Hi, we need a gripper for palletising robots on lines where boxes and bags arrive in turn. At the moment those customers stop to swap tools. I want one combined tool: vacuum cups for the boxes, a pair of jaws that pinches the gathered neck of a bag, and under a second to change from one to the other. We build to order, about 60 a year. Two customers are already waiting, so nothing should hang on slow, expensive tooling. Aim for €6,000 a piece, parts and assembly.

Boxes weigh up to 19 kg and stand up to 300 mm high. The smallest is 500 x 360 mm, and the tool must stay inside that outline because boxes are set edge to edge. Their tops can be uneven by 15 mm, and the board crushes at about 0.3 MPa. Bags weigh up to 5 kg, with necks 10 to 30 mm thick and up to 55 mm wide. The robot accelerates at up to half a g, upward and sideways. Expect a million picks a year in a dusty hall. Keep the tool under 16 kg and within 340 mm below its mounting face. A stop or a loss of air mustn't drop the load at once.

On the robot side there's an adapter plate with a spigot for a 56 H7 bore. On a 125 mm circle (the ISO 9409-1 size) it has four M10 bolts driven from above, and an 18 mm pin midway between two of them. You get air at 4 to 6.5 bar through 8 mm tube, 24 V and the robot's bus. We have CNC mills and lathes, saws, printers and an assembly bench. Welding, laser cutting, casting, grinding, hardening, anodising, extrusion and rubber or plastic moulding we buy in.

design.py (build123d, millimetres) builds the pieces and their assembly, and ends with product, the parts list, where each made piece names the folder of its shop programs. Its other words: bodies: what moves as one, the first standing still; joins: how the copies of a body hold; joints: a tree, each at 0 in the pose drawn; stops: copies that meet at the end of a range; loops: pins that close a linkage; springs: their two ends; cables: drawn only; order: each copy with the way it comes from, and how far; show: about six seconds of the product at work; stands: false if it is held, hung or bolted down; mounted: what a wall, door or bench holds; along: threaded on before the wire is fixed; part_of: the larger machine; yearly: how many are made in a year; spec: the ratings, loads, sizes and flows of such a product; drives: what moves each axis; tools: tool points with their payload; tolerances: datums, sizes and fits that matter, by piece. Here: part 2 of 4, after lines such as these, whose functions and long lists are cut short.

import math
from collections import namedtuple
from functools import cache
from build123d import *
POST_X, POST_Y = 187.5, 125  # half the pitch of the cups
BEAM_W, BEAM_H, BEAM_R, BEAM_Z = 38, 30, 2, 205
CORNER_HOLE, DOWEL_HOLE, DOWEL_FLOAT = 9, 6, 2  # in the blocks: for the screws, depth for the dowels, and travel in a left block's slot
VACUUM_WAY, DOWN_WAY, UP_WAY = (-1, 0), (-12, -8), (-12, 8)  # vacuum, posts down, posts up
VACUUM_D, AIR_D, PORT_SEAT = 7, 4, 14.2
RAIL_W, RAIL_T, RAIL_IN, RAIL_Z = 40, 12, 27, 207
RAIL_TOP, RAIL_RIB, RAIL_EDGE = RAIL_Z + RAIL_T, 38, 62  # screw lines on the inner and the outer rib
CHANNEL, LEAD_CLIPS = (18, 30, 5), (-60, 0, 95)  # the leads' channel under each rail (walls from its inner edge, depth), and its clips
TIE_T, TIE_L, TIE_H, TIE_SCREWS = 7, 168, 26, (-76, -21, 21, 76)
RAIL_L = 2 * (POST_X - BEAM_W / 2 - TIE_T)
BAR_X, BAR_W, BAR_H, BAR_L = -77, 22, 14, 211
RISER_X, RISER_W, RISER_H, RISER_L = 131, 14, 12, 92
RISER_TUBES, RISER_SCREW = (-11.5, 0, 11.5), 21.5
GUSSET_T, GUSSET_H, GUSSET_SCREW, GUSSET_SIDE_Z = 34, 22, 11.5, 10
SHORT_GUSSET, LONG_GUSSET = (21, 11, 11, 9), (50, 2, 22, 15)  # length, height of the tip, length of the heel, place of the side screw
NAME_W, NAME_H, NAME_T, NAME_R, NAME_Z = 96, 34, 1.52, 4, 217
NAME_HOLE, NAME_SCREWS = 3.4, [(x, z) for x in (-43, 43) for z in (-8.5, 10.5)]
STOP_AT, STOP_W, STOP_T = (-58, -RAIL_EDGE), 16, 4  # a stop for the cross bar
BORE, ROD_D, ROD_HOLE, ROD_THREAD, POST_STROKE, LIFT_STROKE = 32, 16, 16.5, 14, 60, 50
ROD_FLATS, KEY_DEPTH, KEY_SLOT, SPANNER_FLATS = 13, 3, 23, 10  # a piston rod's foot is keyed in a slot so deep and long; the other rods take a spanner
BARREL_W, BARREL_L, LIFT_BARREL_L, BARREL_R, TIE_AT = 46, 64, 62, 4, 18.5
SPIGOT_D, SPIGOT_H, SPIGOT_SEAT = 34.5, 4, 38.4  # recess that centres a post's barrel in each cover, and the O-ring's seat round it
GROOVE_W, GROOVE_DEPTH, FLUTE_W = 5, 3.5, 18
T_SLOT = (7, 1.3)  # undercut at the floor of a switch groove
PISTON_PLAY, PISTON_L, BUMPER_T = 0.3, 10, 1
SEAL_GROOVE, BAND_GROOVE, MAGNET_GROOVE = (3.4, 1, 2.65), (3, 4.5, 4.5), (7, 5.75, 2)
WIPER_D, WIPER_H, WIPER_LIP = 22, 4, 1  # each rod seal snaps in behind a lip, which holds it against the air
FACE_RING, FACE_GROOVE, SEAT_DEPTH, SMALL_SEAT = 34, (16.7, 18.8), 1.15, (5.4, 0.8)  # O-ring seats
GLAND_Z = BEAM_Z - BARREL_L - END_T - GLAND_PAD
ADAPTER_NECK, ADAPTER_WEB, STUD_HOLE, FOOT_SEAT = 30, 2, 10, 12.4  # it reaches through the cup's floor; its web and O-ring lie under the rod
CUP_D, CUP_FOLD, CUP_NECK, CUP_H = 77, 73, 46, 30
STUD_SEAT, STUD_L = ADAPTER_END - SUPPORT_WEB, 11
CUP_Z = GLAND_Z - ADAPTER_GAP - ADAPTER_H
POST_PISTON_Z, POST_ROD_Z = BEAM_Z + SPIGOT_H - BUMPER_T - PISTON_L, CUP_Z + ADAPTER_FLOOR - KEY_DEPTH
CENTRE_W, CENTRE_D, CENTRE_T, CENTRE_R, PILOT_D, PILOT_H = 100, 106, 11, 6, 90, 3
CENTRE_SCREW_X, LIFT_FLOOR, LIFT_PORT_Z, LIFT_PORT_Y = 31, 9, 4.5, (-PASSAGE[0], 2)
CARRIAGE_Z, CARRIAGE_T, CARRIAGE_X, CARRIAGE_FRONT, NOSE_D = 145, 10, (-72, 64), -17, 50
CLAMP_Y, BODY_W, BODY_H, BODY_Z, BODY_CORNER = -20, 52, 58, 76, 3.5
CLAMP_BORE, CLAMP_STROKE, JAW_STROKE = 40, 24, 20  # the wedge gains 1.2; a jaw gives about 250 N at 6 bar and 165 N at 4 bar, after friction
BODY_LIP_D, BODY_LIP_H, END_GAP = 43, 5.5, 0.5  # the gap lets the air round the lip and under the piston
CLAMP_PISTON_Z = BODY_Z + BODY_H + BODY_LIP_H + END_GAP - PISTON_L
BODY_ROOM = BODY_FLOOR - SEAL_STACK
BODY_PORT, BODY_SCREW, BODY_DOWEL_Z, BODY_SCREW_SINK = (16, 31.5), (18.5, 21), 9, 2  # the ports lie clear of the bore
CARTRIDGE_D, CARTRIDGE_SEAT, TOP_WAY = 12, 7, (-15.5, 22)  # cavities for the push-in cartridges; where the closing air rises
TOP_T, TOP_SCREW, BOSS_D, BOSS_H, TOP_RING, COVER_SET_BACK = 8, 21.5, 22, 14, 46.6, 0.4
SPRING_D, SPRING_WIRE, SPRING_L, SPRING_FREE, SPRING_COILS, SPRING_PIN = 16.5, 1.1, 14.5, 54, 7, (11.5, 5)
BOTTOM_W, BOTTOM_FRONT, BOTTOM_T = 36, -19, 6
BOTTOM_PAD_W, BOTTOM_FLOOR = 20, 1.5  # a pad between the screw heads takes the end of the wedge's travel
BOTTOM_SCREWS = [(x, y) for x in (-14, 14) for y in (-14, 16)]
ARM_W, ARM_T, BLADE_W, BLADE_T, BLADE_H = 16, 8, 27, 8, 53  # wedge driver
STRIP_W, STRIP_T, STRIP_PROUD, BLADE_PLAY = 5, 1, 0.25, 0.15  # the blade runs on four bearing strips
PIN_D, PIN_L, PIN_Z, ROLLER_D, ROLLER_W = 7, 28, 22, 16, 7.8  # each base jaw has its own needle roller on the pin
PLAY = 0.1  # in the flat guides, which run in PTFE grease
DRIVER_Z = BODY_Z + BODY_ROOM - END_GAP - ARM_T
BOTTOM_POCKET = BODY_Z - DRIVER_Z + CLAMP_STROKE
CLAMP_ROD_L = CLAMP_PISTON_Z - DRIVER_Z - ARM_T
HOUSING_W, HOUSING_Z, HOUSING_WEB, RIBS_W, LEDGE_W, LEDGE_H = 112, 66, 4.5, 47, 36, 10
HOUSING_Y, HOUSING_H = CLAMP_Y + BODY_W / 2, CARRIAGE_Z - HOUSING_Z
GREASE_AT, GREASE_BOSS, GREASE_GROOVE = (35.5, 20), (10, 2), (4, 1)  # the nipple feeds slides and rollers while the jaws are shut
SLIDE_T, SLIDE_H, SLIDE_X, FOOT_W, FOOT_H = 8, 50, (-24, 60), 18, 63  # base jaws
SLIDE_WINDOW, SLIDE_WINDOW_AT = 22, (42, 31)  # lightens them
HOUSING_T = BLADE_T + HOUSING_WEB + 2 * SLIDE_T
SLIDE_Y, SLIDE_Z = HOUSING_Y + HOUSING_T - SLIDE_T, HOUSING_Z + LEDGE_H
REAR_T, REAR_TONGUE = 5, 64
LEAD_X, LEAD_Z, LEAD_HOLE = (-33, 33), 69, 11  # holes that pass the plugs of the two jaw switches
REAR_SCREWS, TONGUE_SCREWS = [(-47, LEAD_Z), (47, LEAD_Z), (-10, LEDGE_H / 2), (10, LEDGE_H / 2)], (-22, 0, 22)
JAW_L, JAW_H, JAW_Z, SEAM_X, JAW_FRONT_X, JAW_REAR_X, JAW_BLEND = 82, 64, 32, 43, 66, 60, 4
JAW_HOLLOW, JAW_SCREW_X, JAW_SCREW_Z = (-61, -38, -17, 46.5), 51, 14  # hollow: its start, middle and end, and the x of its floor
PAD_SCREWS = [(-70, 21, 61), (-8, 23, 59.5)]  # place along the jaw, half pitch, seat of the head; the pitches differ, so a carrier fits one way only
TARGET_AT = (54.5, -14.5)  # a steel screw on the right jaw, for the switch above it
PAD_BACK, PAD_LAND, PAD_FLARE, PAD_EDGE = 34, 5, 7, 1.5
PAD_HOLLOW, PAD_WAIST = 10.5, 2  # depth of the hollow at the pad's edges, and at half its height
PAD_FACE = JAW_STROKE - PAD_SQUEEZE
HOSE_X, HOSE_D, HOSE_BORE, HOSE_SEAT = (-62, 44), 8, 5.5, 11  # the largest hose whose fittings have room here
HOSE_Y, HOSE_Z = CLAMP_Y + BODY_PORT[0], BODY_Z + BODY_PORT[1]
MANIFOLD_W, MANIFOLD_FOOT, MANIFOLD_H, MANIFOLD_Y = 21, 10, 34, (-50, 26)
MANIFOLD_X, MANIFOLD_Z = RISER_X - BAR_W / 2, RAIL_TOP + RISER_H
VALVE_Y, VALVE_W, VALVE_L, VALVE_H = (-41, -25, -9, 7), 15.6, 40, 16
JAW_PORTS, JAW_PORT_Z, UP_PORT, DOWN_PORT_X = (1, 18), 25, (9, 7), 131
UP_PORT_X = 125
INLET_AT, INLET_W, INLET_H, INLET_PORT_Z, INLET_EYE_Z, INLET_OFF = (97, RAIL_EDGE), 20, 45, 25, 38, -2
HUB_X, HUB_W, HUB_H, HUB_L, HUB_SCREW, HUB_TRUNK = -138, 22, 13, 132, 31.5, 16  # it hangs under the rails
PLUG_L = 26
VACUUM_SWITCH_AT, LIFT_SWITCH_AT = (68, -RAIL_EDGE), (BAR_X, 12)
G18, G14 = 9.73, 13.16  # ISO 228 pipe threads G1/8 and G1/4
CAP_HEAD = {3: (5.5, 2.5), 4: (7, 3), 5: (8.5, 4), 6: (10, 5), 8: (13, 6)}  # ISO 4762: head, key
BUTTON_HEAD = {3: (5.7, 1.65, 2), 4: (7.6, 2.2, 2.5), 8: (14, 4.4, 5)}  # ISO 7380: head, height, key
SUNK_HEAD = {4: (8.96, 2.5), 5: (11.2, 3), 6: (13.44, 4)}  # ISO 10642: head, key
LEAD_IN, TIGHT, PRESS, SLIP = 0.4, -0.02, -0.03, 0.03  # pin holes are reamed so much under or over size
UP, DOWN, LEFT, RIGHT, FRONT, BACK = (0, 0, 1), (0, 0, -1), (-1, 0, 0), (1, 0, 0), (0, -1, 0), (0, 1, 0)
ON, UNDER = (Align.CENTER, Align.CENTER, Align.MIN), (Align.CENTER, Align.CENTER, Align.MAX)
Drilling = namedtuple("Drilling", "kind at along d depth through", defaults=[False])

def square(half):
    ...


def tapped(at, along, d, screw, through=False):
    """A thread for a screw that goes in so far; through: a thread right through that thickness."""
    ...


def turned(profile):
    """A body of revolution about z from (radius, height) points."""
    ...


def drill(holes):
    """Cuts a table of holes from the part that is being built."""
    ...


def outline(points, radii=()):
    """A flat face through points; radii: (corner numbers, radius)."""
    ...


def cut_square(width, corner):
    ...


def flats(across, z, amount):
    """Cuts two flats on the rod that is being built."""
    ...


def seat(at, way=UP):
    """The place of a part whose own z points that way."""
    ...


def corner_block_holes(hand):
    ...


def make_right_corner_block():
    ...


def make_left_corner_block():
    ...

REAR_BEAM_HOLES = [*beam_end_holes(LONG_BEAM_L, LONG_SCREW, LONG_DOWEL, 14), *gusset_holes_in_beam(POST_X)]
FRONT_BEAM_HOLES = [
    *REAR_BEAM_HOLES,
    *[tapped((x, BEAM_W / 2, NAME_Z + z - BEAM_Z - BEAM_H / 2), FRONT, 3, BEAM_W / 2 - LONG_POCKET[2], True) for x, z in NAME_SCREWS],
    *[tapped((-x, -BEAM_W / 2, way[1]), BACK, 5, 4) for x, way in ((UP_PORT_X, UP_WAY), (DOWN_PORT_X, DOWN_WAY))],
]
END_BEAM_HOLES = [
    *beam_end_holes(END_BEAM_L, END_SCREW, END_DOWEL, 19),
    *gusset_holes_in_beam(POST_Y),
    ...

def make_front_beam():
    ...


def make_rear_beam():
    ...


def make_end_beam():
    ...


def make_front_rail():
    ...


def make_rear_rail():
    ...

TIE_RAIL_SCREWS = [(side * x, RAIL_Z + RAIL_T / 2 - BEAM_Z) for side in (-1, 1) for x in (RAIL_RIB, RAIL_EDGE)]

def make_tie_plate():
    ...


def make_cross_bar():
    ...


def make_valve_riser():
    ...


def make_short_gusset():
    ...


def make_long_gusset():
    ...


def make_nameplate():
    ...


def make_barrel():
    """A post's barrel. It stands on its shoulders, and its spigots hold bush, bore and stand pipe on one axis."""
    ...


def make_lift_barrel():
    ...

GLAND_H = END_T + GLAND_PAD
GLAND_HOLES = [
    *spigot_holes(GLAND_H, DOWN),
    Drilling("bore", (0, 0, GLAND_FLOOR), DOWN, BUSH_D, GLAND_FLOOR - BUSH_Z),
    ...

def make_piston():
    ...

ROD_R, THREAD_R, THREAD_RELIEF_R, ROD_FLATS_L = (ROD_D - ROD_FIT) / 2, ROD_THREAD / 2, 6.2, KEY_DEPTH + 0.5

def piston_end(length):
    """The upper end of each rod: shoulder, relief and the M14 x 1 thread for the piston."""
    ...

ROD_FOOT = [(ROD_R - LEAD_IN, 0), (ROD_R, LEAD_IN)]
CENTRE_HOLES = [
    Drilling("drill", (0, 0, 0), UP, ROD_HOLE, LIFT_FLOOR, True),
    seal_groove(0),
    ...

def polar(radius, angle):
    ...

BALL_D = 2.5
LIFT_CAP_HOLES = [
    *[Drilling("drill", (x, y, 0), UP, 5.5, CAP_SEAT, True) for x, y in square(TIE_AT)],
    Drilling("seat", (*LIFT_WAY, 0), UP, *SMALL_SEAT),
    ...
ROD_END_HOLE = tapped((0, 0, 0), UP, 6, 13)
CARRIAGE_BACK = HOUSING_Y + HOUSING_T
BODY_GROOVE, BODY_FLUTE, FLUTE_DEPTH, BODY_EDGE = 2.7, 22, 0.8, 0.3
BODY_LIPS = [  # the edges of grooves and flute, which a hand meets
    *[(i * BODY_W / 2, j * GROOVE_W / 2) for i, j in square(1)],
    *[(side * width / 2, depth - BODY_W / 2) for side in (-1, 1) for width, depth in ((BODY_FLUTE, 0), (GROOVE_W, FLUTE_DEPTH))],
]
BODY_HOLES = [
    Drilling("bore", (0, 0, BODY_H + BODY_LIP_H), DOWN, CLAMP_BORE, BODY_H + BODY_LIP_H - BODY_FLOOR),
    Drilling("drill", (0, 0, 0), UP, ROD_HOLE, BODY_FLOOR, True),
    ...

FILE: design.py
def make_clamp_body():
    plan = cut_square(BODY_W, BODY_CORNER)
    with BuildPart() as body:
        extrude(plan, BODY_H)
        with BuildSketch():  # switch grooves in the front and the sides
            with PolarLocations(BODY_W / 2, 3, 180, 270):
                Rectangle(2 * BODY_GROOVE, GROOVE_W)
            with Locations((0, -BODY_W / 2)):
                Rectangle(BODY_FLUTE, 2 * FLUTE_DEPTH)
            with Locations((BODY_GROOVE - (BODY_W + T_SLOT[1]) / 2, 0)):
                Rectangle(T_SLOT[1], T_SLOT[0])
        extrude(amount=BODY_H, mode=Mode.SUBTRACT)
        chamfer(body.edges().filter_by(Axis.Z).filter_by(lambda e: any(math.dist((e.center().X, e.center().Y), lip) < 0.01 for lip in BODY_LIPS)), BODY_EDGE)
        with Locations((0, 0, BODY_H)):
            Cylinder(BODY_LIP_D / 2, BODY_LIP_H, align=ON)
        chamfer(body.edges().group_by(Axis.Z)[-1], LEAD_IN)
        with BuildSketch():  # room for the wedge driver's arm, open to the rear
            Circle(WIPER_D / 2 + 0.5)
            with Locations((0, BODY_W / 2)):
                Rectangle(ARM_W + 1, BODY_W)
        extrude(amount=BODY_ROOM, mode=Mode.SUBTRACT)
        drill(BODY_HOLES)
    return body.part


COVER_BACK, TOP_WAY_Z = BODY_W / 2 - COVER_SET_BACK, 3.5  # both covers stand back from the blade's way
TOP_COVER_HOLES = [
    Drilling("seat", (0, 0, 0), UP, TOP_RING, SEAT_DEPTH),
    Drilling("seat", (0, 0, 0), UP, BODY_LIP_D + 2 * END_GAP, BODY_LIP_H + END_GAP),
    Drilling("seat", (0, 0, 0), UP, SPRING_D + 1, BODY_LIP_H + END_GAP + SPRING_L),
    *[Drilling("drill", (x, y, 0), UP, 4.5, TOP_T, True) for x, y in square(TOP_SCREW)],
    # The closing air crosses to the bore; a pressed ball shuts the drilling
    Drilling("seat", (*TOP_WAY, 0), UP, *SMALL_SEAT),
    Drilling("drill", (*TOP_WAY, 0), UP, 2, TOP_WAY_Z),
    Drilling("ream", (TOP_WAY[0], COVER_BACK, TOP_WAY_Z), FRONT, BALL_D + PRESS, 2.8),
    Drilling("drill", (TOP_WAY[0], COVER_BACK, TOP_WAY_Z), FRONT, 2.3, 12),
]


def make_clamp_top_cover():
    plan = cut_square(BODY_W, BODY_CORNER)
    with BuildPart() as cover:
        extrude(plan, TOP_T)
        split(bisect_by=Plane.XZ.offset(-COVER_BACK))
        chamfer(cover.edges().group_by(Axis.Z)[-1], 0.6)
        Cylinder(BOSS_D / 2, TOP_T + BOSS_H, align=ON)
        chamfer(cover.edges().group_by(Axis.Z)[-1], 0.8)
        drill(TOP_COVER_HOLES)
    return cover.part


BOTTOM_COVER_HOLES = [Drilling("drill", (x, y, BOTTOM_T), DOWN, 4.5, BOTTOM_T, True) for x, y in BOTTOM_SCREWS]


def make_clamp_bottom_cover():
    plan = outline([(-BOTTOM_W / 2, BOTTOM_FRONT), (BOTTOM_W / 2, BOTTOM_FRONT), (BOTTOM_W / 2, COVER_BACK), (-BOTTOM_W / 2, COVER_BACK)], [(range(4), 2)])
    with BuildPart() as cover:
        extrude(plan, BOTTOM_T)
        with BuildSketch():
            Circle(BOTTOM_PAD_W / 2)
            Rectangle(BOTTOM_PAD_W, COVER_BACK, align=(Align.CENTER, Align.MIN))
        extrude(amount=BOTTOM_T - BOTTOM_POCKET - BOTTOM_FLOOR)
        with BuildSketch(Plane.XY.offset(BOTTOM_T)):  # the wedge driver stops on this floor
            with Locations((0, COVER_BACK)):
                SlotCenterToCenter(2 * COVER_BACK, ARM_W + 1, rotation=90)
        extrude(amount=-BOTTOM_POCKET, mode=Mode.SUBTRACT)
        drill(BOTTOM_COVER_HOLES)
    return cover.part


def spring_pin():
    """The clamp rod's tip, which centres the spring and takes a spanner."""
    top, (pin_d, pin_l) = CLAMP_ROD_L + PISTON_L, SPRING_PIN
    return [(pin_d / 2, top), (pin_d / 2, top + pin_l - 0.5), (pin_d / 2 - 0.5, top + pin_l)]


def make_clamp_rod():
    blank = turned([(0, 0), *ROD_FOOT, *piston_end(CLAMP_ROD_L), *spring_pin(), (0, spring_pin()[-1][1])])
    with BuildPart() as rod:
        add(blank)
        flats(SPANNER_FLATS, CLAMP_ROD_L + PISTON_L, SPRING_PIN[1])
        drill([ROD_END_HOLE])
    return rod.part


def make_grip_spring():
    """Keeps vented jaws from drifting open, with 9 to 23 N; shot-peened, for millions of strokes. It is the pilot check valve that keeps the grip when the air fails."""
    return ring(SPRING_D, SPRING_D - 2 * SPRING_WIRE, SPRING_L)


BLADE_Y, BLADE_CORE = (BODY_W + BLADE_T) / 2, BLADE_T - BLADE_PLAY - 2 * STRIP_PROUD
REBATE_FLOOR = (BLADE_T - BLADE_PLAY) / 2 - STRIP_T  # from the blade's middle
STRIPS = [(i * (BLADE_W - STRIP_W) / 2, BLADE_Y + j * (REBATE_FLOOR + STRIP_T / 2)) for j in (-1, 1) for i in (-1, 1)]
DRIVER_HOLES = [
    Drilling("drill", (0, 0, 0), UP, 6.6, ARM_T, True),
    Drilling("sink", (0, 0, 0), UP, SUNK_HEAD[6][0] + 0.4, 0),
    Drilling("ream", (0, BLADE_Y + BLADE_CORE / 2, PIN_Z), FRONT, PIN_D + PRESS, BLADE_CORE, True),
]


def make_wedge_driver():
    """Its arm takes the rod; its blade runs between body and housing and carries the wedge pin."""
    with BuildPart() as driver:
        with BuildSketch():
            Circle(ARM_W / 2)
            Rectangle(ARM_W, BLADE_Y, align=(Align.CENTER, Align.MIN))
        extrude(amount=ARM_T)
        with BuildSketch():
            with Locations((0, BLADE_Y)):
                Rectangle(BLADE_W, BLADE_CORE)
            with Locations(*STRIPS):  # rebates for the strips
                Rectangle(STRIP_W, STRIP_T, mode=Mode.SUBTRACT)
        extrude(amount=BLADE_H)
        drill(DRIVER_HOLES)
    return driver.part


GREASE_SEAT = (GREASE_AT[0], BLADE_T - GREASE_BOSS[1], GREASE_AT[1])
HOUSING_HOLES = [
    *[tapped((x, 0, BODY_Z + BODY_SCREW[1] - HOUSING_Z), BACK, 6, BLADE_T + HOUSING_WEB, True) for x in (-BODY_SCREW[0], BODY_SCREW[0])],
    *[Drilling("ream", (x, 0, BODY_Z + BODY_DOWEL_Z - HOUSING_Z), BACK, 4 + TIGHT, 6) for x in (-BODY_SCREW[0], BODY_SCREW[0])],
    *[tapped((x, HOUSING_T, z), FRONT, 5, 11) for x, z in REAR_SCREWS],
    *[Drilling("drill", (x, HOUSING_T, LEAD_Z), FRONT, LEAD_HOLE, HOUSING_T - BLADE_T, True) for x in LEAD_X],
    tapped(GREASE_SEAT, BACK, 6, GREASE_BOSS[1] + HOUSING_WEB, True),
]


def make_guide_housing():
    """The upright plate behind the body: y runs back from the body's rear face."""
    with BuildPart() as housing:
        with BuildSketch():
            with Locations((0, (HOUSING_T + BLADE_T) / 2)):
                Rectangle(HOUSING_W, HOUSING_T - BLADE_T)
            with Locations((0, BLADE_T / 2)):
                Rectangle(RIBS_W, BLADE_T)
                Rectangle(BLADE_W + 2 * PLAY, BLADE_T, mode=Mode.SUBTRACT)
        extrude(amount=HOUSING_H)
        with BuildSketch(Plane.XZ.offset(-BLADE_T)), Locations(GREASE_AT):
            Circle(GREASE_BOSS[0] / 2)
        extrude(amount=GREASE_BOSS[1])
        with BuildSketch(Plane.XZ.offset(-HOUSING_T)):  # guide channel, room for the feet, lightening pocket
            with Locations((0, LEDGE_H + SLIDE_H / 2)):
                Rectangle(HOUSING_W, SLIDE_H)
            with Locations(*[(side * (LEDGE_W + HOUSING_W) / 2, LEDGE_H / 2) for side in (-1, 1)]):
                Rectangle(HOUSING_W, LEDGE_H)
            with Locations((0, LEAD_Z)):
                RectangleRounded(48, 11, 5)
        extrude(amount=2 * SLIDE_T, mode=Mode.SUBTRACT)
        with BuildSketch(Plane.XZ):  # the wedge pin's way
            with Locations((0, DRIVER_Z + PIN_Z - CLAMP_STROKE / 2 - HOUSING_Z)):
                SlotCenterToCenter(CLAMP_STROKE, PIN_D + 1.5, rotation=90)
        extrude(amount=-HOUSING_T, mode=Mode.SUBTRACT)
        with BuildSketch(Plane.XZ.offset(-BLADE_T - HOUSING_WEB)):  # the grease's way to the pin
            with Locations((GREASE_AT[0] / 2, GREASE_AT[1])):
                SlotCenterToCenter(GREASE_AT[0], GREASE_GROOVE[0])
        extrude(amount=GREASE_GROOVE[1], mode=Mode.SUBTRACT)
        drill(HOUSING_HOLES)
    return housing.part


TONGUE_Z = HOUSING_H + CARRIAGE_T / 2
REAR_PLATE_HOLES = [
    *[Drilling("drill", (x, y, REAR_T), DOWN, 5.5, REAR_T, True) for x, y in [*REAR_SCREWS, *[(x, TONGUE_Z) for x in TONGUE_SCREWS]]],
    *[Drilling("drill", (x, LEAD_Z, REAR_T), DOWN, LEAD_HOLE, REAR_T, True) for x in LEAD_X],
]


def make_rear_plate():
    """Closes the guide and hangs the clamp on the carriage."""
    half, shoulder, top = HOUSING_W / 2, HOUSING_H - 1.5, HOUSING_H + CARRIAGE_T
    right = [(half, 0), (half, shoulder), (REAR_TONGUE / 2, shoulder), (REAR_TONGUE / 2, top)]
    plan = outline([*right, *[(-x, y) for x, y in reversed(right)]], [((0, 1, 3, 4, 6, 7), 2), ((2, 5), 7)])
    with BuildPart() as plate:
        extrude(plan, REAR_T)
        drill(REAR_PLATE_HOLES)
    return plate.part


SLIDE_FACE = SLIDE_T - PLAY / 2


def base_jaw_holes(stock):
    face = SLIDE_FACE + stock
    return [
        *[tapped((JAW_SCREW_X, face, JAW_Z + z - SLIDE_Z), FRONT, 5, 2 * face, True) for z in (-JAW_SCREW_Z, JAW_SCREW_Z)],
        Drilling("ream", (JAW_SCREW_X, face, JAW_Z - SLIDE_Z), FRONT, 5 + SLIP, 2 * face, True),
    ]


def base_jaw(stock):
    """The right base jaw, open; turned about z it is the left one. stock: what the mill leaves for the grinder."""
    inner, outer = SLIDE_X
    low, high = PLAY / 2 - stock, SLIDE_H - PLAY / 2 + stock
    side = outline([(inner, low), (outer - FOOT_W, low), (outer - FOOT_W, -FOOT_H), (outer, -FOOT_H), (outer, high), (inner, high)], [((0, 2, 3, 4, 5), 1.5), ((1,), 3.5)])
    with BuildPart() as jaw:
        with BuildSketch(Plane.XZ):
            add(side)
        extrude(amount=SLIDE_FACE + stock, both=True)
        with Locations((0, PLAY / 2 - stock, -4)):  # the other base jaw passes here
            Box(4 * outer, 2 * SLIDE_T, 2 * SLIDE_H, align=(Align.CENTER, Align.MAX, Align.MIN), mode=Mode.SUBTRACT)
        with BuildSketch(Plane.XZ):  # the roller's slot, and the window
            with Locations((JAW_STROKE / 2, DRIVER_Z + PIN_Z - CLAMP_STROKE / 2 - SLIDE_Z)):
                SlotCenterToCenter(math.hypot(JAW_STROKE, CLAMP_STROKE) + 1, ROLLER_D + 2 * PLAY, rotation=-math.degrees(math.atan2(CLAMP_STROKE, JAW_STROKE)))
            with Locations(SLIDE_WINDOW_AT):
                RectangleRounded(SLIDE_WINDOW, SLIDE_WINDOW, 7)
        extrude(amount=2 * SLIDE_T, both=True, mode=Mode.SUBTRACT)
        drill(base_jaw_holes(stock))
    return jaw.part


def make_base_jaw():
    return base_jaw(0)


def jaw_seam():
    """The line between jaw block and pad carrier, from the front to the rear."""
    start, middle, end, deep = JAW_HOLLOW
    with BuildLine() as seam:
        Line((SEAM_X, -JAW_L), (SEAM_X, start))
        ThreePointArc((SEAM_X, start), (deep, middle), (SEAM_X, end))
        Line((SEAM_X, end), (SEAM_X, 0))
        fillet([v for v in seam.vertices() if -JAW_L < v.Y < 0], 10)
    return seam.line


def jaw_pocket(floor, height, amount):
    """Lightens jaw block and pad carrier from the seam, between the pad screws"""
    with BuildSketch(Plane.YZ.offset(floor)) as pocket:
        with Locations((sum(y for y, *_ in PAD_SCREWS) / 2, 0)):
            RectangleRounded(50, height, 6.5)
    extrude(pocket.sketch, amount, dir=RIGHT, mode=Mode.SUBTRACT)


JAW_SCREW_SINK, JAW_POCKET_X, CARRIER_POCKET_X = 2.5, 58, PAD_BACK + 2.5
JAW_HOLES = [
    *[hole for z in (-JAW_SCREW_Z, JAW_SCREW_Z) for hole in (
        Drilling("seat", (JAW_SCREW_X, -JAW_L, z), BACK, 9, JAW_SCREW_SINK),
        Drilling("drill", (JAW_SCREW_X, -JAW_L, z), BACK, 5.5, JAW_L / 2 + 1),
        Drilling("drill", (JAW_SCREW_X, 0, z), FRONT, 5.5, JAW_L / 2 + 1),
    )],
    Drilling("ream", (JAW_SCREW_X, 0, 0), FRONT, 5 + TIGHT, 9),
    *[hole for y, half, x in PAD_SCREWS for z in (-half, half) for hole in (
        Drilling("seat", (JAW_FRONT_X, y, z), LEFT, 9, JAW_FRONT_X - x),
        Drilling("drill", (x, y, z), LEFT, 5.5, x - SEAM_X, True),
    )],
    tapped((*TARGET_AT, JAW_H / 2), DOWN, 4, 8.2),
    Drilling("sink", (*TARGET_AT, JAW_H / 2), DOWN, SUNK_HEAD[4][0] + 0.4, 0),
]


def make_jaw_block():
    """The right jaw, open, from the base jaw's foot forward; turned over it is the left one."""
    seam = jaw_seam()
    with BuildPart() as jaw:
        with BuildSketch() as plan:
            with BuildLine():
                add(seam)
                Polyline((SEAM_X, 0), (JAW_REAR_X, 0), (JAW_FRONT_X, -JAW_L), (SEAM_X, -JAW_L))
            make_face()
            fillet(plan.vertices().sort_by(Axis.X)[-1], JAW_BLEND)
        extrude(amount=JAW_H / 2, both=True)
        chamfer(jaw.edges().group_by(Axis.Z)[0] + jaw.edges().group_by(Axis.Z)[-1], 0.8)
        jaw_pocket(JAW_POCKET_X, 19, -JAW_POCKET_X)
        drill(JAW_HOLES)
    return jaw.part


CARRIER_HOLES = [tapped((PAD_BACK, y, z), RIGHT, 5, SEAM_X - PAD_BACK, True) for y, half, _ in PAD_SCREWS for z in (-half, half)]


def make_pad_carrier():
    seam = jaw_seam()
    with BuildPart() as carrier:
        with BuildSketch():
            with BuildLine():
                add(seam)
                Polyline((SEAM_X, 0), (PAD_BACK, 0), (PAD_BACK, -JAW_L), (SEAM_X, -JAW_L))
            make_face()
        extrude(amount=JAW_H / 2, both=True)
        jaw_pocket(CARRIER_POCKET_X, JAW_H - 6, JAW_POCKET_X)
        drill(CARRIER_HOLES)
    return carrier.part


def make_jaw_pad():
    """The lands meet when the jaws are shut. The hollow takes the gathered neck of a bag, and its waist pinches any neck over 4 thick."""
    front, rear = PAD_FLARE + PAD_LAND - JAW_L, -PAD_LAND
    plan = outline([(PAD_FACE, 0), (PAD_BACK, 0), (PAD_BACK, -JAW_L), (PAD_FACE + PAD_FLARE, -JAW_L), (PAD_FACE, PAD_FLARE - JAW_L)][::-1], [((0, 1, 4), 2)])
    with BuildPart() as pad:
        extrude(plan, JAW_H / 2, both=True)
        for z, depth in ((-JAW_H / 2, PAD_HOLLOW), (0, PAD_WAIST), (JAW_H / 2, PAD_HOLLOW)):
            with BuildSketch(Plane.XY.offset(z)):
                with BuildLine():
                    ThreePointArc((PAD_FACE, front), (PAD_FACE + depth, (front + rear) / 2), (PAD_FACE, rear))
                    Polyline((PAD_FACE, rear), (0, rear), (0, front), (PAD_FACE, front))
                make_face()
        loft(mode=Mode.SUBTRACT)
        rims = pad.faces().sort_by(Axis.Z)
        fillet([edge for face in (rims[0], rims[-1]) for edge in face.edges() if edge.center().X < PAD_BACK - PAD_EDGE], PAD_EDGE)
    return pad.part


# ---------------------------------------------------------------- Bought parts
def ring(outer, inner, height):
    with BuildPart() as part:
        Cylinder(outer / 2, height, align=ON)
        Cylinder(inner / 2, height, align=ON, mode=Mode.SUBTRACT)
    return part.part


def split_ring(outer, inner, height):
    with BuildPart() as part:
        Cylinder(outer / 2, height, align=ON)
        Cylinder(inner / 2, height, align=ON, mode=Mode.SUBTRACT)
        Box(outer, 1, height, align=(Align.MIN, Align.CENTER, Align.MIN), mode=Mode.SUBTRACT)
    return part.part


def screw(head, d, length, key, top, socket):
    blank = turned([(0, -length), (d * 0.39, -length), (d / 2, d * 0.11 - length), *head, (0, top)])
    with BuildPart() as part:
        add(blank)
        with BuildSketch(Plane.XY.offset(top)):
            RegularPolygon(key / 2, 6, major_radius=False)
        extrude(amount=-socket, mode=Mode.SUBTRACT)
    return part.part


@cache
def make_cap_screw(d, length):
    r = CAP_HEAD[d][0] / 2
    return screw([(d / 2, 0), (r, 0), (r, 0.9 * d), (r - 0.1 * d, d)], d, length, CAP_HEAD[d][1], d, 0.55 * d)


@cache
def make_button_screw(d, length):
    head, height, key = BUTTON_HEAD[d]
    r = head / 2
    return screw([(d / 2, 0), (r, 0), (r, 0.15 * height), (0.9 * r, 0.4 * height), (0.7 * r, 0.75 * height), (0.42 * r, height)], d, length, key, height, 0.7 * height)


@cache
def make_sunk_screw(d, length):
    r = SUNK_HEAD[d][0] / 2
    return screw([(d / 2, d / 2 - r), (r, 0)], d, length, SUNK_HEAD[d][1], 0, 0.42 * d)


def make_dowel(d, length):
    with BuildPart() as pin:
        Cylinder(d / 2, length, align=ON)
        chamfer(pin.edges().filter_by(GeomType.CIRCLE), 0.5)
    return pin.part


@cache
def make_o_ring(bore, cord):
    with BuildPart() as seal:
        Torus((bore + cord) / 2, cord / 2)
    return seal.part


def make_ball():
    with BuildPart() as ball:
        Sphere(BALL_D / 2)
    return ball.part


def make_bush(outer, bore, length):
    with BuildPart() as bush:
        Cylinder(outer / 2, length, align=ON)
        chamfer(bush.edges().filter_by(GeomType.CIRCLE), 0.3)
        Cylinder(bore / 2, length, align=ON, mode=Mode.SUBTRACT)
    return bush.part


def make_magnet(bore):
    return split_ring(bore - BAND_GROOVE[0] - 0.2, bore - MAGNET_GROOVE[0], MAGNET_GROOVE[2] - 0.1)


def make_wear_band(bore):
    return split_ring(bore - 0.06, bore - BAND_GROOVE[0], BAND_GROOVE[2] - 0.1)


def make_bearing_strip():
    with BuildPart() as strip:
        Box(STRIP_W, STRIP_T, BLADE_H, align=ON)
    return strip.part


def make_wedge_roller():
    return make_bush(ROLLER_D, PIN_D + 0.04, ROLLER_W)  # one ring with its needles


GREASE_NIPPLE_D = 6  # thread, major diameter
GREASE_NIPPLE_DEEP = 5.5  # length of the thread
GREASE_NIPPLE_AF = 7  # hexagon, across flats
GREASE_NIPPLE_BODY = 3  # height of the hexagon
GREASE_NIPPLE_ANGLE = 0  # the head's lean from the thread's axis
GREASE_NIPPLE_Z = 3  # height at which the head's axis leaves the thread's
GREASE_NIPPLE_OUT = 0  # along the head's axis to its foot
GREASE_NIPPLE_HEAD = 6.5  # diameter of the head's bead, which the coupler grips


def make_grease_nipple_nipple():
    lean = math.radians(GREASE_NIPPLE_ANGLE)
    along = (math.sin(lean), 0, math.cos(lean))
    with BuildPart() as nipple:
        Cylinder(GREASE_NIPPLE_D / 2, GREASE_NIPPLE_DEEP, align=(Align.CENTER, Align.CENTER, Align.MAX))
        chamfer(nipple.edges().group_by(Axis.Z)[0], 0.6)
        with BuildSketch():
            RegularPolygon(GREASE_NIPPLE_AF / 2, 6, major_radius=False, rotation=30)  # a flat faces +x
        extrude(amount=GREASE_NIPPLE_BODY)
        with BuildSketch(Plane(origin=(0, 0, GREASE_NIPPLE_Z), x_dir=(along[2], 0, -along[0]), z_dir=(0, -1, 0))):  # half the head
            f = GREASE_NIPPLE_OUT
            Polygon((0, 0), (3, 0), (3, f), (2.45, f + 1.4), (2.45, f + 2.8), (GREASE_NIPPLE_HEAD / 2, f + 3.8), (GREASE_NIPPLE_HEAD / 2, f + 4.9), (1.6, f + 7.5), (0, f + 7.5), align=None)
        revolve(axis=Axis((0, 0, GREASE_NIPPLE_Z), along))
        with Locations(Plane(origin=(0, 0, GREASE_NIPPLE_Z), x_dir=(along[2], 0, -along[0]), z_dir=along).offset(GREASE_NIPPLE_OUT + 7.5)):
            Cylinder(1, 1, mode=Mode.SUBTRACT)
            with Locations((0, 0, -0.9)):
                Sphere(0.9)  # the ball that closes it
        with Locations((0, 0, -GREASE_NIPPLE_DEEP)):
            Cylinder(1.25, GREASE_NIPPLE_DEEP + GREASE_NIPPLE_Z, align=(Align.CENTER, Align.CENTER, Align.MIN), mode=Mode.SUBTRACT)
    return nipple.part


def make_rod_seal():
    """A sealing lip above and a wiping lip below."""
    r = ROD_R - 0.35
    return turned([(r, 0), (WIPER_D / 2, 0), (WIPER_D / 2, WIPER_H), (r + 1.9, WIPER_H), (r + 1.6, WIPER_H - 1.5), (r + 0.9, WIPER_H), (r, WIPER_H), (r + 0.6, WIPER_H / 2)])


def make_stop_washer():
    with BuildPart() as washer:
        with BuildSketch():
            RectangleRounded(STOP_W, STOP_W, 2)
            Circle(3.3, mode=Mode.SUBTRACT)
        extrude(amount=STOP_T)
    return washer.part


def make_cup():
    lip, fold, neck, hole = CUP_D / 2, CUP_FOLD / 2, CUP_NECK / 2, ADAPTER_NECK / 2 - 0.2
    with BuildPart() as cup:
        with BuildSketch(Plane.XZ):
            with BuildLine():
                Polyline((hole, -4), (hole, 0), (neck - 1, 0), (neck, -1), (neck, -2.5))
                ThreePointArc((neck, -2.5), (neck + 7.5, -6.5), (fold, -12.5))
                Polyline((fold, -12.5), (fold, -14), (neck + 2.5, -17.5), (neck + 2.5, -19))
                ThreePointArc((neck + 2.5, -19), (neck + 9.5, -23), (lip, 1.2 - CUP_H))
                Polyline((lip, 1.2 - CUP_H), (lip, -CUP_H), (lip - 1.5, -CUP_H), (neck + 7, -24.5), (neck, -20.5), (neck, -16), (fold - 4, -12.5), (neck + 5, -8), (neck - 3, -4), (hole, -4))
            make_face()
        revolve(axis=Axis.Z)
    return cup.part


def make_cup_fitting():
    """A hollow G1/8 screw that holds support and adapter to the rod. Its bore is always open, so the vacuum switch reads every cup."""
    blank = screw([(G18 / 2, 0), (8, 0), (8, 2), (7.5, 2.5)], G18, STUD_L, 5, 2.5, 6)
    with BuildPart() as fitting:  # without its filter mesh
        add(blank)
        Cylinder(2.5, STUD_L, align=UNDER, mode=Mode.SUBTRACT)
    return fitting.part


def fitting(thread, stud, body, height, tube, depth, flats=0, flats_h=4):
    """A screwed air fitting: it seats on z = 0, and the tube goes in from +z."""
    with BuildPart() as part:  # without its sealing ring, and its collet or barbed tail
        Cylinder(body / 2, height, align=ON)
        chamfer(part.edges().group_by(Axis.Z)[-1], 0.6)
        if flats:
            with BuildSketch():
                RegularPolygon(flats / 2, 6, major_radius=False)
            extrude(amount=flats_h)
        Cylinder(thread / 2, stud, align=UNDER)
        Cylinder(round(thread * 0.28, 1), 2 * (height + stud), mode=Mode.SUBTRACT)
        with Locations((0, 0, height)):
            Cylinder(tube / 2, depth, align=UNDER, mode=Mode.SUBTRACT)
    return part.part


PUSH_IN_H, COLLAR_H, SMALL_H, SHORT_H, NIPPLE_H, SLEEVE_H = 16, 5, 18, 15, 15, 6
ELBOW_AXIS, ELBOW_REACH = 15, 23.5


def make_push_in_fitting():
    blank = fitting(G18, 6, 13.8, PUSH_IN_H, 8.2, 13, 14, 5)
    with BuildPart() as body:
        add(blank)
        drill([Drilling("seat", (0, 0, PUSH_IN_H), DOWN, 11, 4)])
    return body.part


def make_push_in_collar():
    return turned([(4.1, -4), (5.5, -4), (5.5, 0), (7, 0), (7, COLLAR_H), (4.1, COLLAR_H)])


def make_small_fitting():
    return fitting(5, 4, 9.8, SMALL_H, 6.2, 15, 10)


def make_short_fitting():
    return fitting(5, 4, 11.8, SHORT_H, 8.2, 11, 12)


def make_tube_nipple(thread):
    return fitting(thread, thread - 1, 12, NIPPLE_H, 8.2, 11)


def make_hose_nipple():
    return fitting(5, 4, 13, NIPPLE_H, HOSE_D, HOSE_SEAT)  # as long as its grip on the hose needs, like the union


def make_hose_union():
    return fitting(5, 4, 12, NIPPLE_H, HOSE_D, HOSE_SEAT, 14, 9)


def make_hose_cartridge():
    """A push-in cartridge: its barbed shank is pressed into the body, and only its collar stands out."""
    r, stop, end = CARTRIDGE_D / 2 + 0.02, SLEEVE_H - HOSE_SEAT, 1 - CARTRIDGE_SEAT
    return turned([(3, end), (r - 0.4, end), (r, end + 0.4), (r, 0), (7.5, 0), (7.5, SLEEVE_H - 0.6), (6.9, SLEEVE_H), (HOSE_D / 2, SLEEVE_H), (HOSE_D / 2, stop), (3, stop)])


REGULATOR_OUT = (0, 14, 27)


def make_regulator():
    """Screws into the posts' down line with its knob below, where the front beam hides it"""
    _, drop, reach = REGULATOR_OUT
    with BuildPart() as regulator:
        Cylinder(2.5, 4, align=UNDER)
        with BuildSketch():
            RegularPolygon(4, 6, major_radius=False)
        extrude(amount=4)
        with BuildSketch(Plane.XZ.offset(7)), Locations((0, 11)):
            RectangleRounded(14, 14, 2)
        extrude(amount=-28)
        for radius, start, length in ((6.5, 21, 10), (5, 31, 8)):  # bonnet and locking knob
            with BuildSketch(Plane.XZ.offset(-start)), Locations((0, 11)):
                Circle(radius)
            extrude(amount=-length)
        with Locations((0, drop, reach)):
            Cylinder(4.9, 9, align=UNDER)
        drill([Drilling("seat", REGULATOR_OUT, DOWN, 6.2, 15), Drilling("seat", (0, 0, -4), UP, 2.8, 15)])
    return regulator.part


def make_test_coupling():
    """Self-sealing: shut until a gauge is plugged in."""
    return turned([(0, -5), (2.4, -5), (3, -4.4), (3, 0), (8.2, 0), (8.2, 9), (7.4, 10), (5.8, 10), (5.8, 12.5), (5.2, 13.2), (3.2, 13.2), (3.2, 4), (0, 4)])


def make_vacuum_elbow():
    with BuildPart() as elbow:
        Cylinder(G18 / 2, 6, align=UNDER)
        with BuildSketch():
            RegularPolygon(6.5, 6, major_radius=False)
        extrude(amount=5)
        Cylinder(6.4, ELBOW_AXIS, align=ON)
        with BuildSketch(Plane.XZ.offset(-7)):
            with Locations((0, ELBOW_AXIS)):
                Circle(7.2)
        extrude(amount=ELBOW_REACH + 7)
        with Locations((0, 0, ELBOW_AXIS)):
            Cylinder(2.8, ELBOW_AXIS + 6, align=UNDER, mode=Mode.SUBTRACT)
        with BuildSketch(Plane.XZ.offset(-4)):
            with Locations((0, ELBOW_AXIS)):
                Circle(4.1)
        extrude(amount=ELBOW_REACH + 4, mode=Mode.SUBTRACT)
    return elbow.part


LEG = 8  # of the barbed connectors, to the end of their sleeves; the barbs inside the tubes are left out


def connector(angles):
    with BuildPart() as part:
        Sphere(6)
        for angle in angles:
            with Locations(seat((0, 0, 0), (*polar(1, angle), 0))):
                Cylinder(5.2, LEG, align=ON)
        for angle in angles:
            with Locations(seat((0, 0, 0), (*polar(1, angle), 0))):
                Cylinder(2.5, LEG, align=ON, mode=Mode.SUBTRACT)
    return part.part


def make_fork_connector():
    return connector((60, 180, 300))


def make_angle_connector():
    return connector((0, 90))


SPLITTER_IN, SPLITTER_OUT, SPLITTER_H = 9, (6, 15), 13


def make_splitter():
    """Sticks to the beam's face at x = 0: one tube in from above, two out below."""
    with BuildPart() as part:
        with BuildSketch(Plane.YZ):
            with Locations((0, 2)):
                RectangleRounded(14, 22, 4)
        extrude(amount=2)
        with BuildSketch():
            with Locations((sum(SPLITTER_OUT) / 2, 0)):
                SlotCenterToCenter(SPLITTER_OUT[1] - SPLITTER_OUT[0], 11)
        extrude(amount=SPLITTER_H / 2, both=True)
        with Locations(*[(x, 0, -SPLITTER_H / 2) for x in SPLITTER_OUT]):
            Cylinder(4.1, 5, align=ON, mode=Mode.SUBTRACT)
        with Locations((SPLITTER_IN, 0, SPLITTER_H / 2)):
            Cylinder(4.1, 5, align=UNDER, mode=Mode.SUBTRACT)
        with Locations((sum(SPLITTER_OUT) / 2, 0, 0)):
            Box(SPLITTER_OUT[1] - SPLITTER_OUT[0] + 4, 5, 4, mode=Mode.SUBTRACT)
    return part.part


def make_grommet(hole, bore, length, slit=0):
    """It lines a hole from z = 0 downward. A slit one is wrapped round a lead whose plug is already through."""
    r = 1.03 * hole / 2
    blank = turned([(bore / 2, -length - 1), (r - 0.4, -length - 1), (r, -length), (r, 0), (r + 1, 0), (r + 1, 1), (bore / 2, 1)])
    with BuildPart() as grommet:
        add(blank)
        if slit:
            Box(slit, hole, 3 * length, align=(Align.CENTER, Align.MIN, Align.CENTER), mode=Mode.SUBTRACT)
    return grommet.part


TUBE_GRIP, TUBE_COLLAR_L = 7.8, 9  # collars and clip pinch their 8 mm tubes


def make_tube_collar():
    return ring(11.5, TUBE_GRIP, TUBE_COLLAR_L)


def make_twin_clip():
    with BuildPart() as clip:
        with BuildSketch():
            SlotCenterToCenter(9, 12)
            with Locations((-4.5, 0), (4.5, 0)):
                Circle(TUBE_GRIP / 2, mode=Mode.SUBTRACT)
        extrude(amount=3.5, both=True)
    return clip.part


def make_lead_clip():
    """Springs into the channel under a rail and keeps the leads in it."""
    with BuildPart() as clip:
        Box(8, CHANNEL[1] - CHANNEL[0], 4.1, align=ON)
        with Locations((0, 0, 1.2)):
            Box(8, CHANNEL[1] - CHANNEL[0] - 2, 4, align=ON, mode=Mode.SUBTRACT)
    return clip.part

def formed_hose(reach):
    """From a port of the clamp body at x = 0, out and up to the carriage."""
    rise = CARRIAGE_Z - HOSE_Z - NIPPLE_H
    with BuildPart() as hose:
        with BuildLine(Plane.XZ) as way:
            FilletPolyline((SLEEVE_H - HOSE_SEAT, 0), (reach, 0), (reach, rise + HOSE_SEAT), radius=min(reach - SLEEVE_H, rise))
        with BuildSketch(Plane.YZ.offset(SLEEVE_H - HOSE_SEAT)):
            Circle(HOSE_D / 2)
            Circle(HOSE_BORE / 2, mode=Mode.SUBTRACT)
        sweep(path=way.line)
    return hose.part


def make_right_hose():
    return formed_hose(HOSE_X[1] - BODY_W / 2)


def make_left_hose():
    return formed_hose(-HOSE_X[0] - BODY_W / 2)


def make_neck_plug():
    return screw([(G14 / 2, 0), (9, 0), (9, 2), (7, 2), (7, 6.3), (6.3, 7)], G14, 12, 6, 7, 6)


SUPPLY_PORT = (MANIFOLD_W + 5, MANIFOLD_FOOT / 2)
MANIFOLD_HOLES = [
    *[Drilling("seat", (0, y, JAW_PORT_Z), RIGHT, G18, 7.5) for y in JAW_PORTS],
    *[Drilling("seat", (BAR_W / 2, y, 0), UP, 4, 10) for y in (-RISER_SCREW, RISER_SCREW)],
    *[Drilling("seat", (BAR_W / 2, y, 0), UP, 6.2, 12) for y in RISER_TUBES],
    Drilling("seat", (UP_PORT[0], MANIFOLD_Y[0] - 3, UP_PORT[1]), BACK, 8.2, 14),
    Drilling("seat", (SUPPLY_PORT[0], MANIFOLD_Y[1], SUPPLY_PORT[1]), FRONT, 8.2, 16),
]


def make_valve_manifold():
    side = outline([(0, 0), (MANIFOLD_W + MANIFOLD_FOOT, 0), (MANIFOLD_W + MANIFOLD_FOOT, MANIFOLD_FOOT), (MANIFOLD_W, MANIFOLD_FOOT), (MANIFOLD_W, MANIFOLD_H), (0, MANIFOLD_H)], [((0, 1, 2, 4, 5), 0.8)])
    with BuildPart() as manifold:
        with BuildSketch(Plane.XZ.offset(-MANIFOLD_Y[1])):
            add(side)
        extrude(amount=MANIFOLD_Y[1] - MANIFOLD_Y[0])
        with BuildSketch(Plane.XZ.offset(-MANIFOLD_Y[0])):  # collar of the posts' port
            with Locations(UP_PORT):
                Circle(6.5)
        extrude(amount=3)
        drill(MANIFOLD_HOLES)
    return manifold.part


def make_valve():
    """One station: flange, spool housing and coil, along x from the manifold."""
    with BuildPart() as valve:
        Box(7, VALVE_W, VALVE_H + 6, align=(Align.MIN, Align.CENTER, Align.MIN))
        Box(VALVE_L - 8, VALVE_W - 1, VALVE_H, align=(Align.MIN, Align.CENTER, Align.MIN))
        chamfer(valve.edges().group_by(Axis.X)[-1], 0.8)
        with BuildSketch(Plane.YZ):
            with Locations((0, VALVE_H / 2)):
                RegularPolygon(6.4, 8, major_radius=False, rotation=22.5)
        extrude(amount=VALVE_L)
    return valve.part


def make_silencer():
    """Exhaust throttle with its silencer."""
    blank = turned([(0, 0), (4.8, 0), (4.8, 9), (4.2, 9.6), (4.2, 12), (3.6, 12.6), (2, 12.6), (2, 9), (0, 9)])
    with BuildPart() as part:
        add(blank)
        with BuildSketch():
            RegularPolygon(5.2, 6, major_radius=False)
        extrude(amount=5)
    return part.part


def make_valve_collar():
    return ring(12, 8.2, 3.5)


HUB_SOCKETS = [
    *[Drilling("seat", (HUB_W / 2, y, HUB_H / 2), LEFT, 6, 6) for y in (-56, -46, -14, 0, 14, 38, 47.5, 57)],
    *[Drilling("seat", (-HUB_W / 2, y, HUB_H / 2 - 1), RIGHT, 6, 6) for y in (-50, 50)],
]


def make_hub():
    with BuildPart() as hub:
        with BuildSketch():
            RectangleRounded(HUB_W, HUB_L, 3)
        extrude(amount=HUB_H)
        with Locations((0, HUB_TRUNK, HUB_H), (0, -HUB_TRUNK, HUB_H)):  # M12 connectors for the robot's two cables, coded differently
            Cylinder(6, 8, align=ON)
        drill([
            *[Drilling("seat", (0, y, HUB_H + 8), DOWN, 9, 7) for y in (-HUB_TRUNK, HUB_TRUNK)],
            *HUB_SOCKETS,
            *[hole for y in (-HUB_SCREW, HUB_SCREW) for hole in (Drilling("seat", (0, y, 0), UP, 7.5, 5), Drilling("drill", (0, y, 0), UP, 4.5, HUB_H, True))],
        ])
    return hub.part


def make_lead_plug():
    return turned([(0, -6), (3, -6), (3, 0), (4.6, 0), (4.6, 7), (4, 7), (4, PLUG_L - 5), (2.5, PLUG_L), (0, PLUG_L)])  # without key and pins


SWITCH_L, SWITCH_T, SWITCH_LEAD = 52, 3.4, -9  # its row of Hall elements spans the stroke but for 4 at each end; its lead leaves 9 from its middle


def make_cylinder_switch():
    """Lies on the floor of a T-slot at x = 0; its screw draws its clip against the slot's lips."""
    with BuildPart() as switch:
        Box(SWITCH_T, GROOVE_W - 0.2, SWITCH_L, align=(Align.MIN, Align.CENTER, Align.CENTER))
        chamfer(switch.edges().filter_by(Axis.Z), 0.5)
        with Locations((T_SLOT[1], 0, 0)):
            Box(T_SLOT[1] - 0.4, T_SLOT[0] - 0.8, SWITCH_L / 2, align=(Align.MAX, Align.CENTER, Align.CENTER))
        with BuildSketch(Plane.YZ.offset(SWITCH_T)):
            RegularPolygon(0.75, 6, major_radius=False)
        extrude(amount=-1.5, mode=Mode.SUBTRACT)
    return switch.part


PROBE_HEX, PROBE_GAP = 28, 1


def make_jaw_switch():
    """Inductive: it sees the open jaw under its tip."""
    with BuildPart() as switch:
        Cylinder(3, 7, align=ON)
        Cylinder(3, CARRIAGE_Z - JAW_Z - JAW_H / 2 - PROBE_GAP, align=UNDER)
        with BuildSketch():
            RegularPolygon(6, 6, major_radius=False)
        extrude(amount=-PROBE_HEX)
    return switch.part


def block_switch(length, width, screw_d, pitch, nose=0):
    with BuildPart() as switch:
        with BuildSketch(), Locations((0, -nose / 2)):
            RectangleRounded(length, width + nose, 2)
        extrude(amount=-RAIL_T)
        for x in (-pitch / 2, pitch / 2):
            drill([Drilling("seat", (x, 0, -RAIL_T), UP, CAP_HEAD[screw_d][0] + 0.5, 6), Drilling("drill", (x, 0, 0), DOWN, screw_d + 0.4, RAIL_T, True)])
    return switch.part


def make_lift_switch():
    """Inductive: its nose looks down on the raised carriage, 2 away."""
    return block_switch(22, 20, 3, 12, nose=15)


def make_vacuum_switch():
    blank = block_switch(36, 16, 4, 14)
    with BuildPart() as switch:
        add(blank)
        drill([Drilling("seat", (18, 0, -RAIL_T / 2), LEFT, 8.2, 6)])
    return switch.part


# ---------------------------------------------------------------- Places
# Corners in the order front right, front left, rear left, rear right.
CORNERS = [(1, -1), (-1, -1), (-1, 1), (1, 1)]
HANDS = [-i * j for i, j in CORNERS]
BLOCKS = [Pos(i * POST_X, j * POST_Y, BEAM_Z) * Rot(Z=90 + 90 * j) for i, j in CORNERS]
POSTS = [Pos(i * POST_X, j * POST_Y, 0) * Rot(Z=90 - 90 * i) for i, j in CORNERS]
GLANDS = [post * Pos(Z=GLAND_Z) for post in POSTS]
BEAM_MID = BEAM_Z + BEAM_H / 2
END_BEAMS = [Pos(i * POST_X, 0, BEAM_MID) * Rot(Z=-90 * i) for i in (1, -1)]
FRONT_BEAM, REAR_BEAM = Pos(0, -POST_Y, BEAM_MID) * Rot(Z=180), Pos(0, POST_Y, BEAM_MID)
TIE_PLATES = [Location(Plane((i * RAIL_L / 2, 0, BEAM_Z), x_dir=(0, i, 0), z_dir=(i, 0, 0))) for i in (1, -1)]
SHORT_GUSSETS = [Pos(POST_X - BARREL_W / 2, j * POST_Y, BEAM_Z) * Rot(Z=180) for j in (-1, 1)] + [Pos(i * POST_X, BARREL_W / 2 - POST_Y, BEAM_Z) * Rot(Z=90) for i in (1, -1)]
LONG_GUSSETS = [Pos(BARREL_W / 2 - POST_X, j * POST_Y, BEAM_Z) for j in (-1, 1)]
GUSSET_SIDES = [place * seat((sizes[3], side * GUSSET_T / 2, -GUSSET_SIDE_Z), (0, side, 0)) for place, sizes, side in zip(SHORT_GUSSETS + LONG_GUSSETS, [SHORT_GUSSET] * 4 + [LONG_GUSSET] * 2, (1, -1, -1, 1, -1, 1))]
NAMEPLATE = seat((0, -POST_Y - BEAM_W / 2, NAME_Z), FRONT)
CENTRE, LIFT_SEAT = Pos(Z=RAIL_Z), Pos(Z=RAIL_Z + LIFT_FLOOR)
LIFT_CAP, CARRIAGE, BODY = LIFT_SEAT * Pos(Z=LIFT_BARREL_L), Pos(Z=CARRIAGE_Z), Pos(0, CLAMP_Y, BODY_Z)
HOUSING, REAR_PLATE = Pos(0, HOUSING_Y, HOUSING_Z), seat((0, CARRIAGE_BACK + REAR_T, HOUSING_Z), FRONT)
DRIVER = Pos(0, CLAMP_Y, DRIVER_Z)
CUPS = [post * Pos(Z=CUP_Z) for post in POSTS]
PISTONS, CLAMP_PISTON = [*[post * Pos(Z=POST_PISTON_Z) for post in POSTS], LIFT_SEAT * Pos(Z=BUMPER_T)], Pos(0, CLAMP_Y, CLAMP_PISTON_Z)
IN_SEAL_GROOVE, IN_MAGNET_GROOVE, IN_BAND_GROOVE = Pos(Z=SEAL_GROOVE[1] + SEAL_GROOVE[2] / 2), Pos(Z=MAGNET_GROOVE[1] + 0.05), Pos(Z=BAND_GROOVE[1] + 0.05)
ROLLERS_AT = [(0, SLIDE_Y + side * SLIDE_T / 2, DRIVER_Z + PIN_Z) for side in (1, -1)]
TOP_COVER = BODY * Pos(Z=BODY_H)
JAWS = [Pos(0, SLIDE_Y - SLIDE_FACE, JAW_Z) * Rot(Y=turn) for turn in (0, 180)]
MANIFOLD = Pos(MANIFOLD_X, 0, MANIFOLD_Z)
VALVES = [Pos(MANIFOLD_X + MANIFOLD_W, y, MANIFOLD_Z + MANIFOLD_FOOT) for y in VALVE_Y]
INLET, HUB = Pos(*INLET_AT, RAIL_TOP), Pos(HUB_X, 0, RAIL_Z - HUB_H)
TIE_FACE_X, BEAM_FACE_Y = RAIL_L / 2, BEAM_W / 2 - POST_Y
PUSH_INS = [*[MANIFOLD * seat((0, y, JAW_PORT_Z), LEFT) for y in JAW_PORTS], seat((-TIE_FACE_X, 0, BEAM_MID), RIGHT), INLET * seat((INLET_OFF, INLET_W / 2, INLET_PORT_Z), BACK)]
SMALL_FITTINGS = [CENTRE * seat((CENTRE_W / 2, y, LIFT_PORT_Z), RIGHT) for y in LIFT_PORT_Y]
REGULATOR = seat((DOWN_PORT_X, BEAM_FACE_Y, BEAM_MID + DOWN_WAY[1]), BACK)
SHORT_FITTING = seat((UP_PORT_X, BEAM_FACE_Y, BEAM_MID + UP_WAY[1]), BACK)
TUBE_NIPPLES = [CARRIAGE * seat((x, CARRIAGE_BACK, CARRIAGE_T / 2), BACK) for x in HOSE_X]
SUPPLY_NIPPLE = INLET * seat((INLET_W / 2, INLET_OFF, INLET_PORT_Z), RIGHT)
VACUUM_ELBOW = Location(Plane((TIE_FACE_X, 0, BEAM_MID), x_dir=FRONT, z_dir=LEFT))
FORK = Pos(200, VALVE_Y[0], MANIFOLD_Z + MANIFOLD_FOOT + VALVE_H / 2) * Rot(X=28)
ANGLE = Pos(-103, -70, RAIL_TOP + 7) * Rot(Z=-20) * Rot(Y=-45) * Location(Plane((0, 0, 0), x_dir=BACK, z_dir=RIGHT))
SPLITTER = Pos(POST_X + BEAM_W / 2, -66, BEAM_MID - 6)
SWITCH_Z = POST_PISTON_Z + MAGNET_GROOVE[1] + MAGNET_GROOVE[2] / 2 - POST_STROKE / 2  # by the magnet at half stroke: it reads the whole stroke
POST_SWITCHES = [Pos(i * POST_X, j * POST_Y, SWITCH_Z) * Rot(Z=turn) * Pos(X=BARREL_W / 2 - GROOVE_DEPTH) for (i, j), turn in zip(CORNERS, (90, 90, 270, 180))]
GRIP_SWITCH = Pos(BODY_GROOVE - BODY_W / 2, CLAMP_Y, BODY_Z + BODY_H - 1 - SWITCH_L / 2) * Rot(Y=180)
LIFT_SWITCH, VACUUM_SWITCH = Pos(*LIFT_SWITCH_AT, RAIL_TOP) * Rot(Z=90), Pos(*VACUUM_SWITCH_AT, RAIL_Z)


def in_holes(place, holes, kind, d, out=0.0):
    """The places of the parts that sit in a piece's holes of that kind and size, pointing out of them."""
    return [place * seat(h.at, tuple(-v for v in h.along)) * Pos(Z=out) for h in holes if h.kind == kind and h.d == d]


def in_blocks(kind, d, out=0.0):
    return [place for block, hand in zip(BLOCKS, HANDS) for place in in_holes(block, corner_block_holes(hand), kind, d, out)]


PLUGS = in_holes(HUB, HUB_SOCKETS, "seat", 6)
RING_SUNK, SMALL_SUNK = -SEAT_DEPTH / 2, -SMALL_SEAT[1] / 2
FACES = [*[block * Rot(X=180) for block in BLOCKS], *[gland * Pos(Z=GLAND_H) for gland in GLANDS], LIFT_SEAT, LIFT_CAP * Rot(X=180)]  # the covers' faces, looking into their barrels
FLOORS = [*[face * Pos(Z=-SPIGOT_H) for face in FACES[:8]], *FACES[8:]]
DOWELS = [place for bar, holes in zip([FRONT_BEAM, REAR_BEAM, *END_BEAMS], [FRONT_BEAM_HOLES, REAR_BEAM_HOLES, END_BEAM_HOLES, END_BEAM_HOLES]) for place in in_holes(bar, holes, "ream", 5 + TIGHT, -8.5)]
SMALL_RINGS = [
    *in_blocks("seat", SMALL_SEAT[0], SMALL_SUNK),
    *[place for gland in GLANDS for place in in_holes(gland, GLAND_HOLES, "seat", SMALL_SEAT[0], SMALL_SUNK)],
    *in_holes(CENTRE, CENTRE_HOLES, "seat", SMALL_SEAT[0], SMALL_SUNK),
    *in_holes(LIFT_CAP, LIFT_CAP_HOLES, "seat", SMALL_SEAT[0], SMALL_SUNK),
    *in_holes(TOP_COVER, TOP_COVER_HOLES, "seat", SMALL_SEAT[0], SMALL_SUNK),
]
# Where collars and clip sit on their tubes: place and direction.
COLLARS = [((-127, -28, 247), (-0.08, -1, -0.14)), ((209, -55, 242), (0.47, -0.77, -0.44))]
CLIP_AT, CLIP_WAY = (70, 29, 253), (-0.55, 0.83, -0.1)
TWIN_CLIP = Location(Plane(CLIP_AT, x_dir=Vector(CLIP_WAY).cross(Vector(UP)), z_dir=CLIP_WAY))

if __name__ == "__main__":
    base, jaw, carrier, pad = make_base_jaw(), make_jaw_block(), make_pad_carrier(), make_jaw_pad()

    def at(places, piece):
        return [place * piece for place in places]

    assembly = Compound(children=[
        # Frame
        FRONT_BEAM * make_front_beam(),  # Front beam-1
        REAR_BEAM * make_rear_beam(),  # Rear beam-1
        *at(END_BEAMS, make_end_beam()),  # End beam
        *at(BLOCKS[0::2], make_right_corner_block()),  # Right corner block
        *at(BLOCKS[1::2], make_left_corner_block()),  # Left corner block
        *at(in_blocks("drill", CORNER_HOLE), make_cap_screw(8, 65)),  # Corner screw
        *at(DOWELS, make_dowel(5, 14)),  # Beam dowel
        *at(in_blocks("seat", 8.2, RING_SUNK), make_o_ring(5, 1.5)),  # Air way O-ring
        *at(in_blocks("seat", 11.2, RING_SUNK), make_o_ring(8, 1.5)),  # Vacuum way O-ring
        *at([place for bar in END_BEAMS for place in in_holes(bar, END_BEAM_HOLES, "seat", PORT_SEAT, RING_SUNK)], make_o_ring(11, 1.5)),  # Vacuum port O-ring
        *at(in_blocks("tap", 6), make_test_coupling()),  # Test coupling
        Pos(0, -RAIL_IN, RAIL_Z) * make_front_rail(),  # Front rail-1
        Pos(0, RAIL_IN, RAIL_Z) * make_rear_rail(),  # Rear rail-1
        *at(TIE_PLATES, make_tie_plate()),  # Tie plate
        *at([plate * Pos(x, y, TIE_T - 0.2) for plate in TIE_PLATES for x, y in TIE_RAIL_SCREWS], make_sunk_screw(5, 20)),  # Rail end screw
        *at([plate * seat((x, BEAM_H / 2, 0), DOWN) for plate in TIE_PLATES for x in TIE_SCREWS], make_cap_screw(6, 16)),  # Tie plate screw
        Pos(BAR_X, 0, RAIL_TOP) * make_cross_bar(),  # Cross bar-1
        Pos(RISER_X, 0, RAIL_TOP) * make_valve_riser(),  # Valve riser-1
        *at([seat((x, y, RAIL_Z + sink), DOWN) for x, sink in ((BAR_X, 4), (RISER_X, 4), (-CENTRE_SCREW_X, 6.5), (CENTRE_SCREW_X, 6.5)) for y in (-RAIL_RIB, RAIL_RIB)], make_cap_screw(6, 16)),  # Rail screw
        Pos(*STOP_AT, RAIL_TOP) * make_stop_washer(),  # Stop washer-1
        Pos(*STOP_AT, RAIL_TOP + STOP_T) * make_cap_screw(6, 16),  # Stop screw-1
        *at(SHORT_GUSSETS, make_short_gusset()),  # Short gusset
        *at(LONG_GUSSETS, make_long_gusset()),  # Long gusset
        *at([place * seat((GUSSET_SCREW, 0, 4 - GUSSET_H), DOWN) for place in SHORT_GUSSETS + LONG_GUSSETS], make_cap_screw(5, 25)),  # Gusset screw
        *at(GUSSET_SIDES, ring(16, 8.4, 1.6)),  # Gusset washer
        *at([place * Pos(Z=1.6) for place in GUSSET_SIDES], make_cap_screw(8, 10)),  # Gusset side screw
        NAMEPLATE * make_nameplate(),  # Nameplate-1
        *at([NAMEPLATE * Pos(x, y, NAME_T) for x, y in NAME_SCREWS], make_button_screw(3, 5)),  # Nameplate screw
        # The six cylinders: four posts, lift, clamp
        *at(FACES[4:8], make_barrel()),  # Barrel
        LIFT_SEAT * make_lift_barrel(),  # Lift barrel-1
        *at(PISTONS, make_piston()),  # Piston
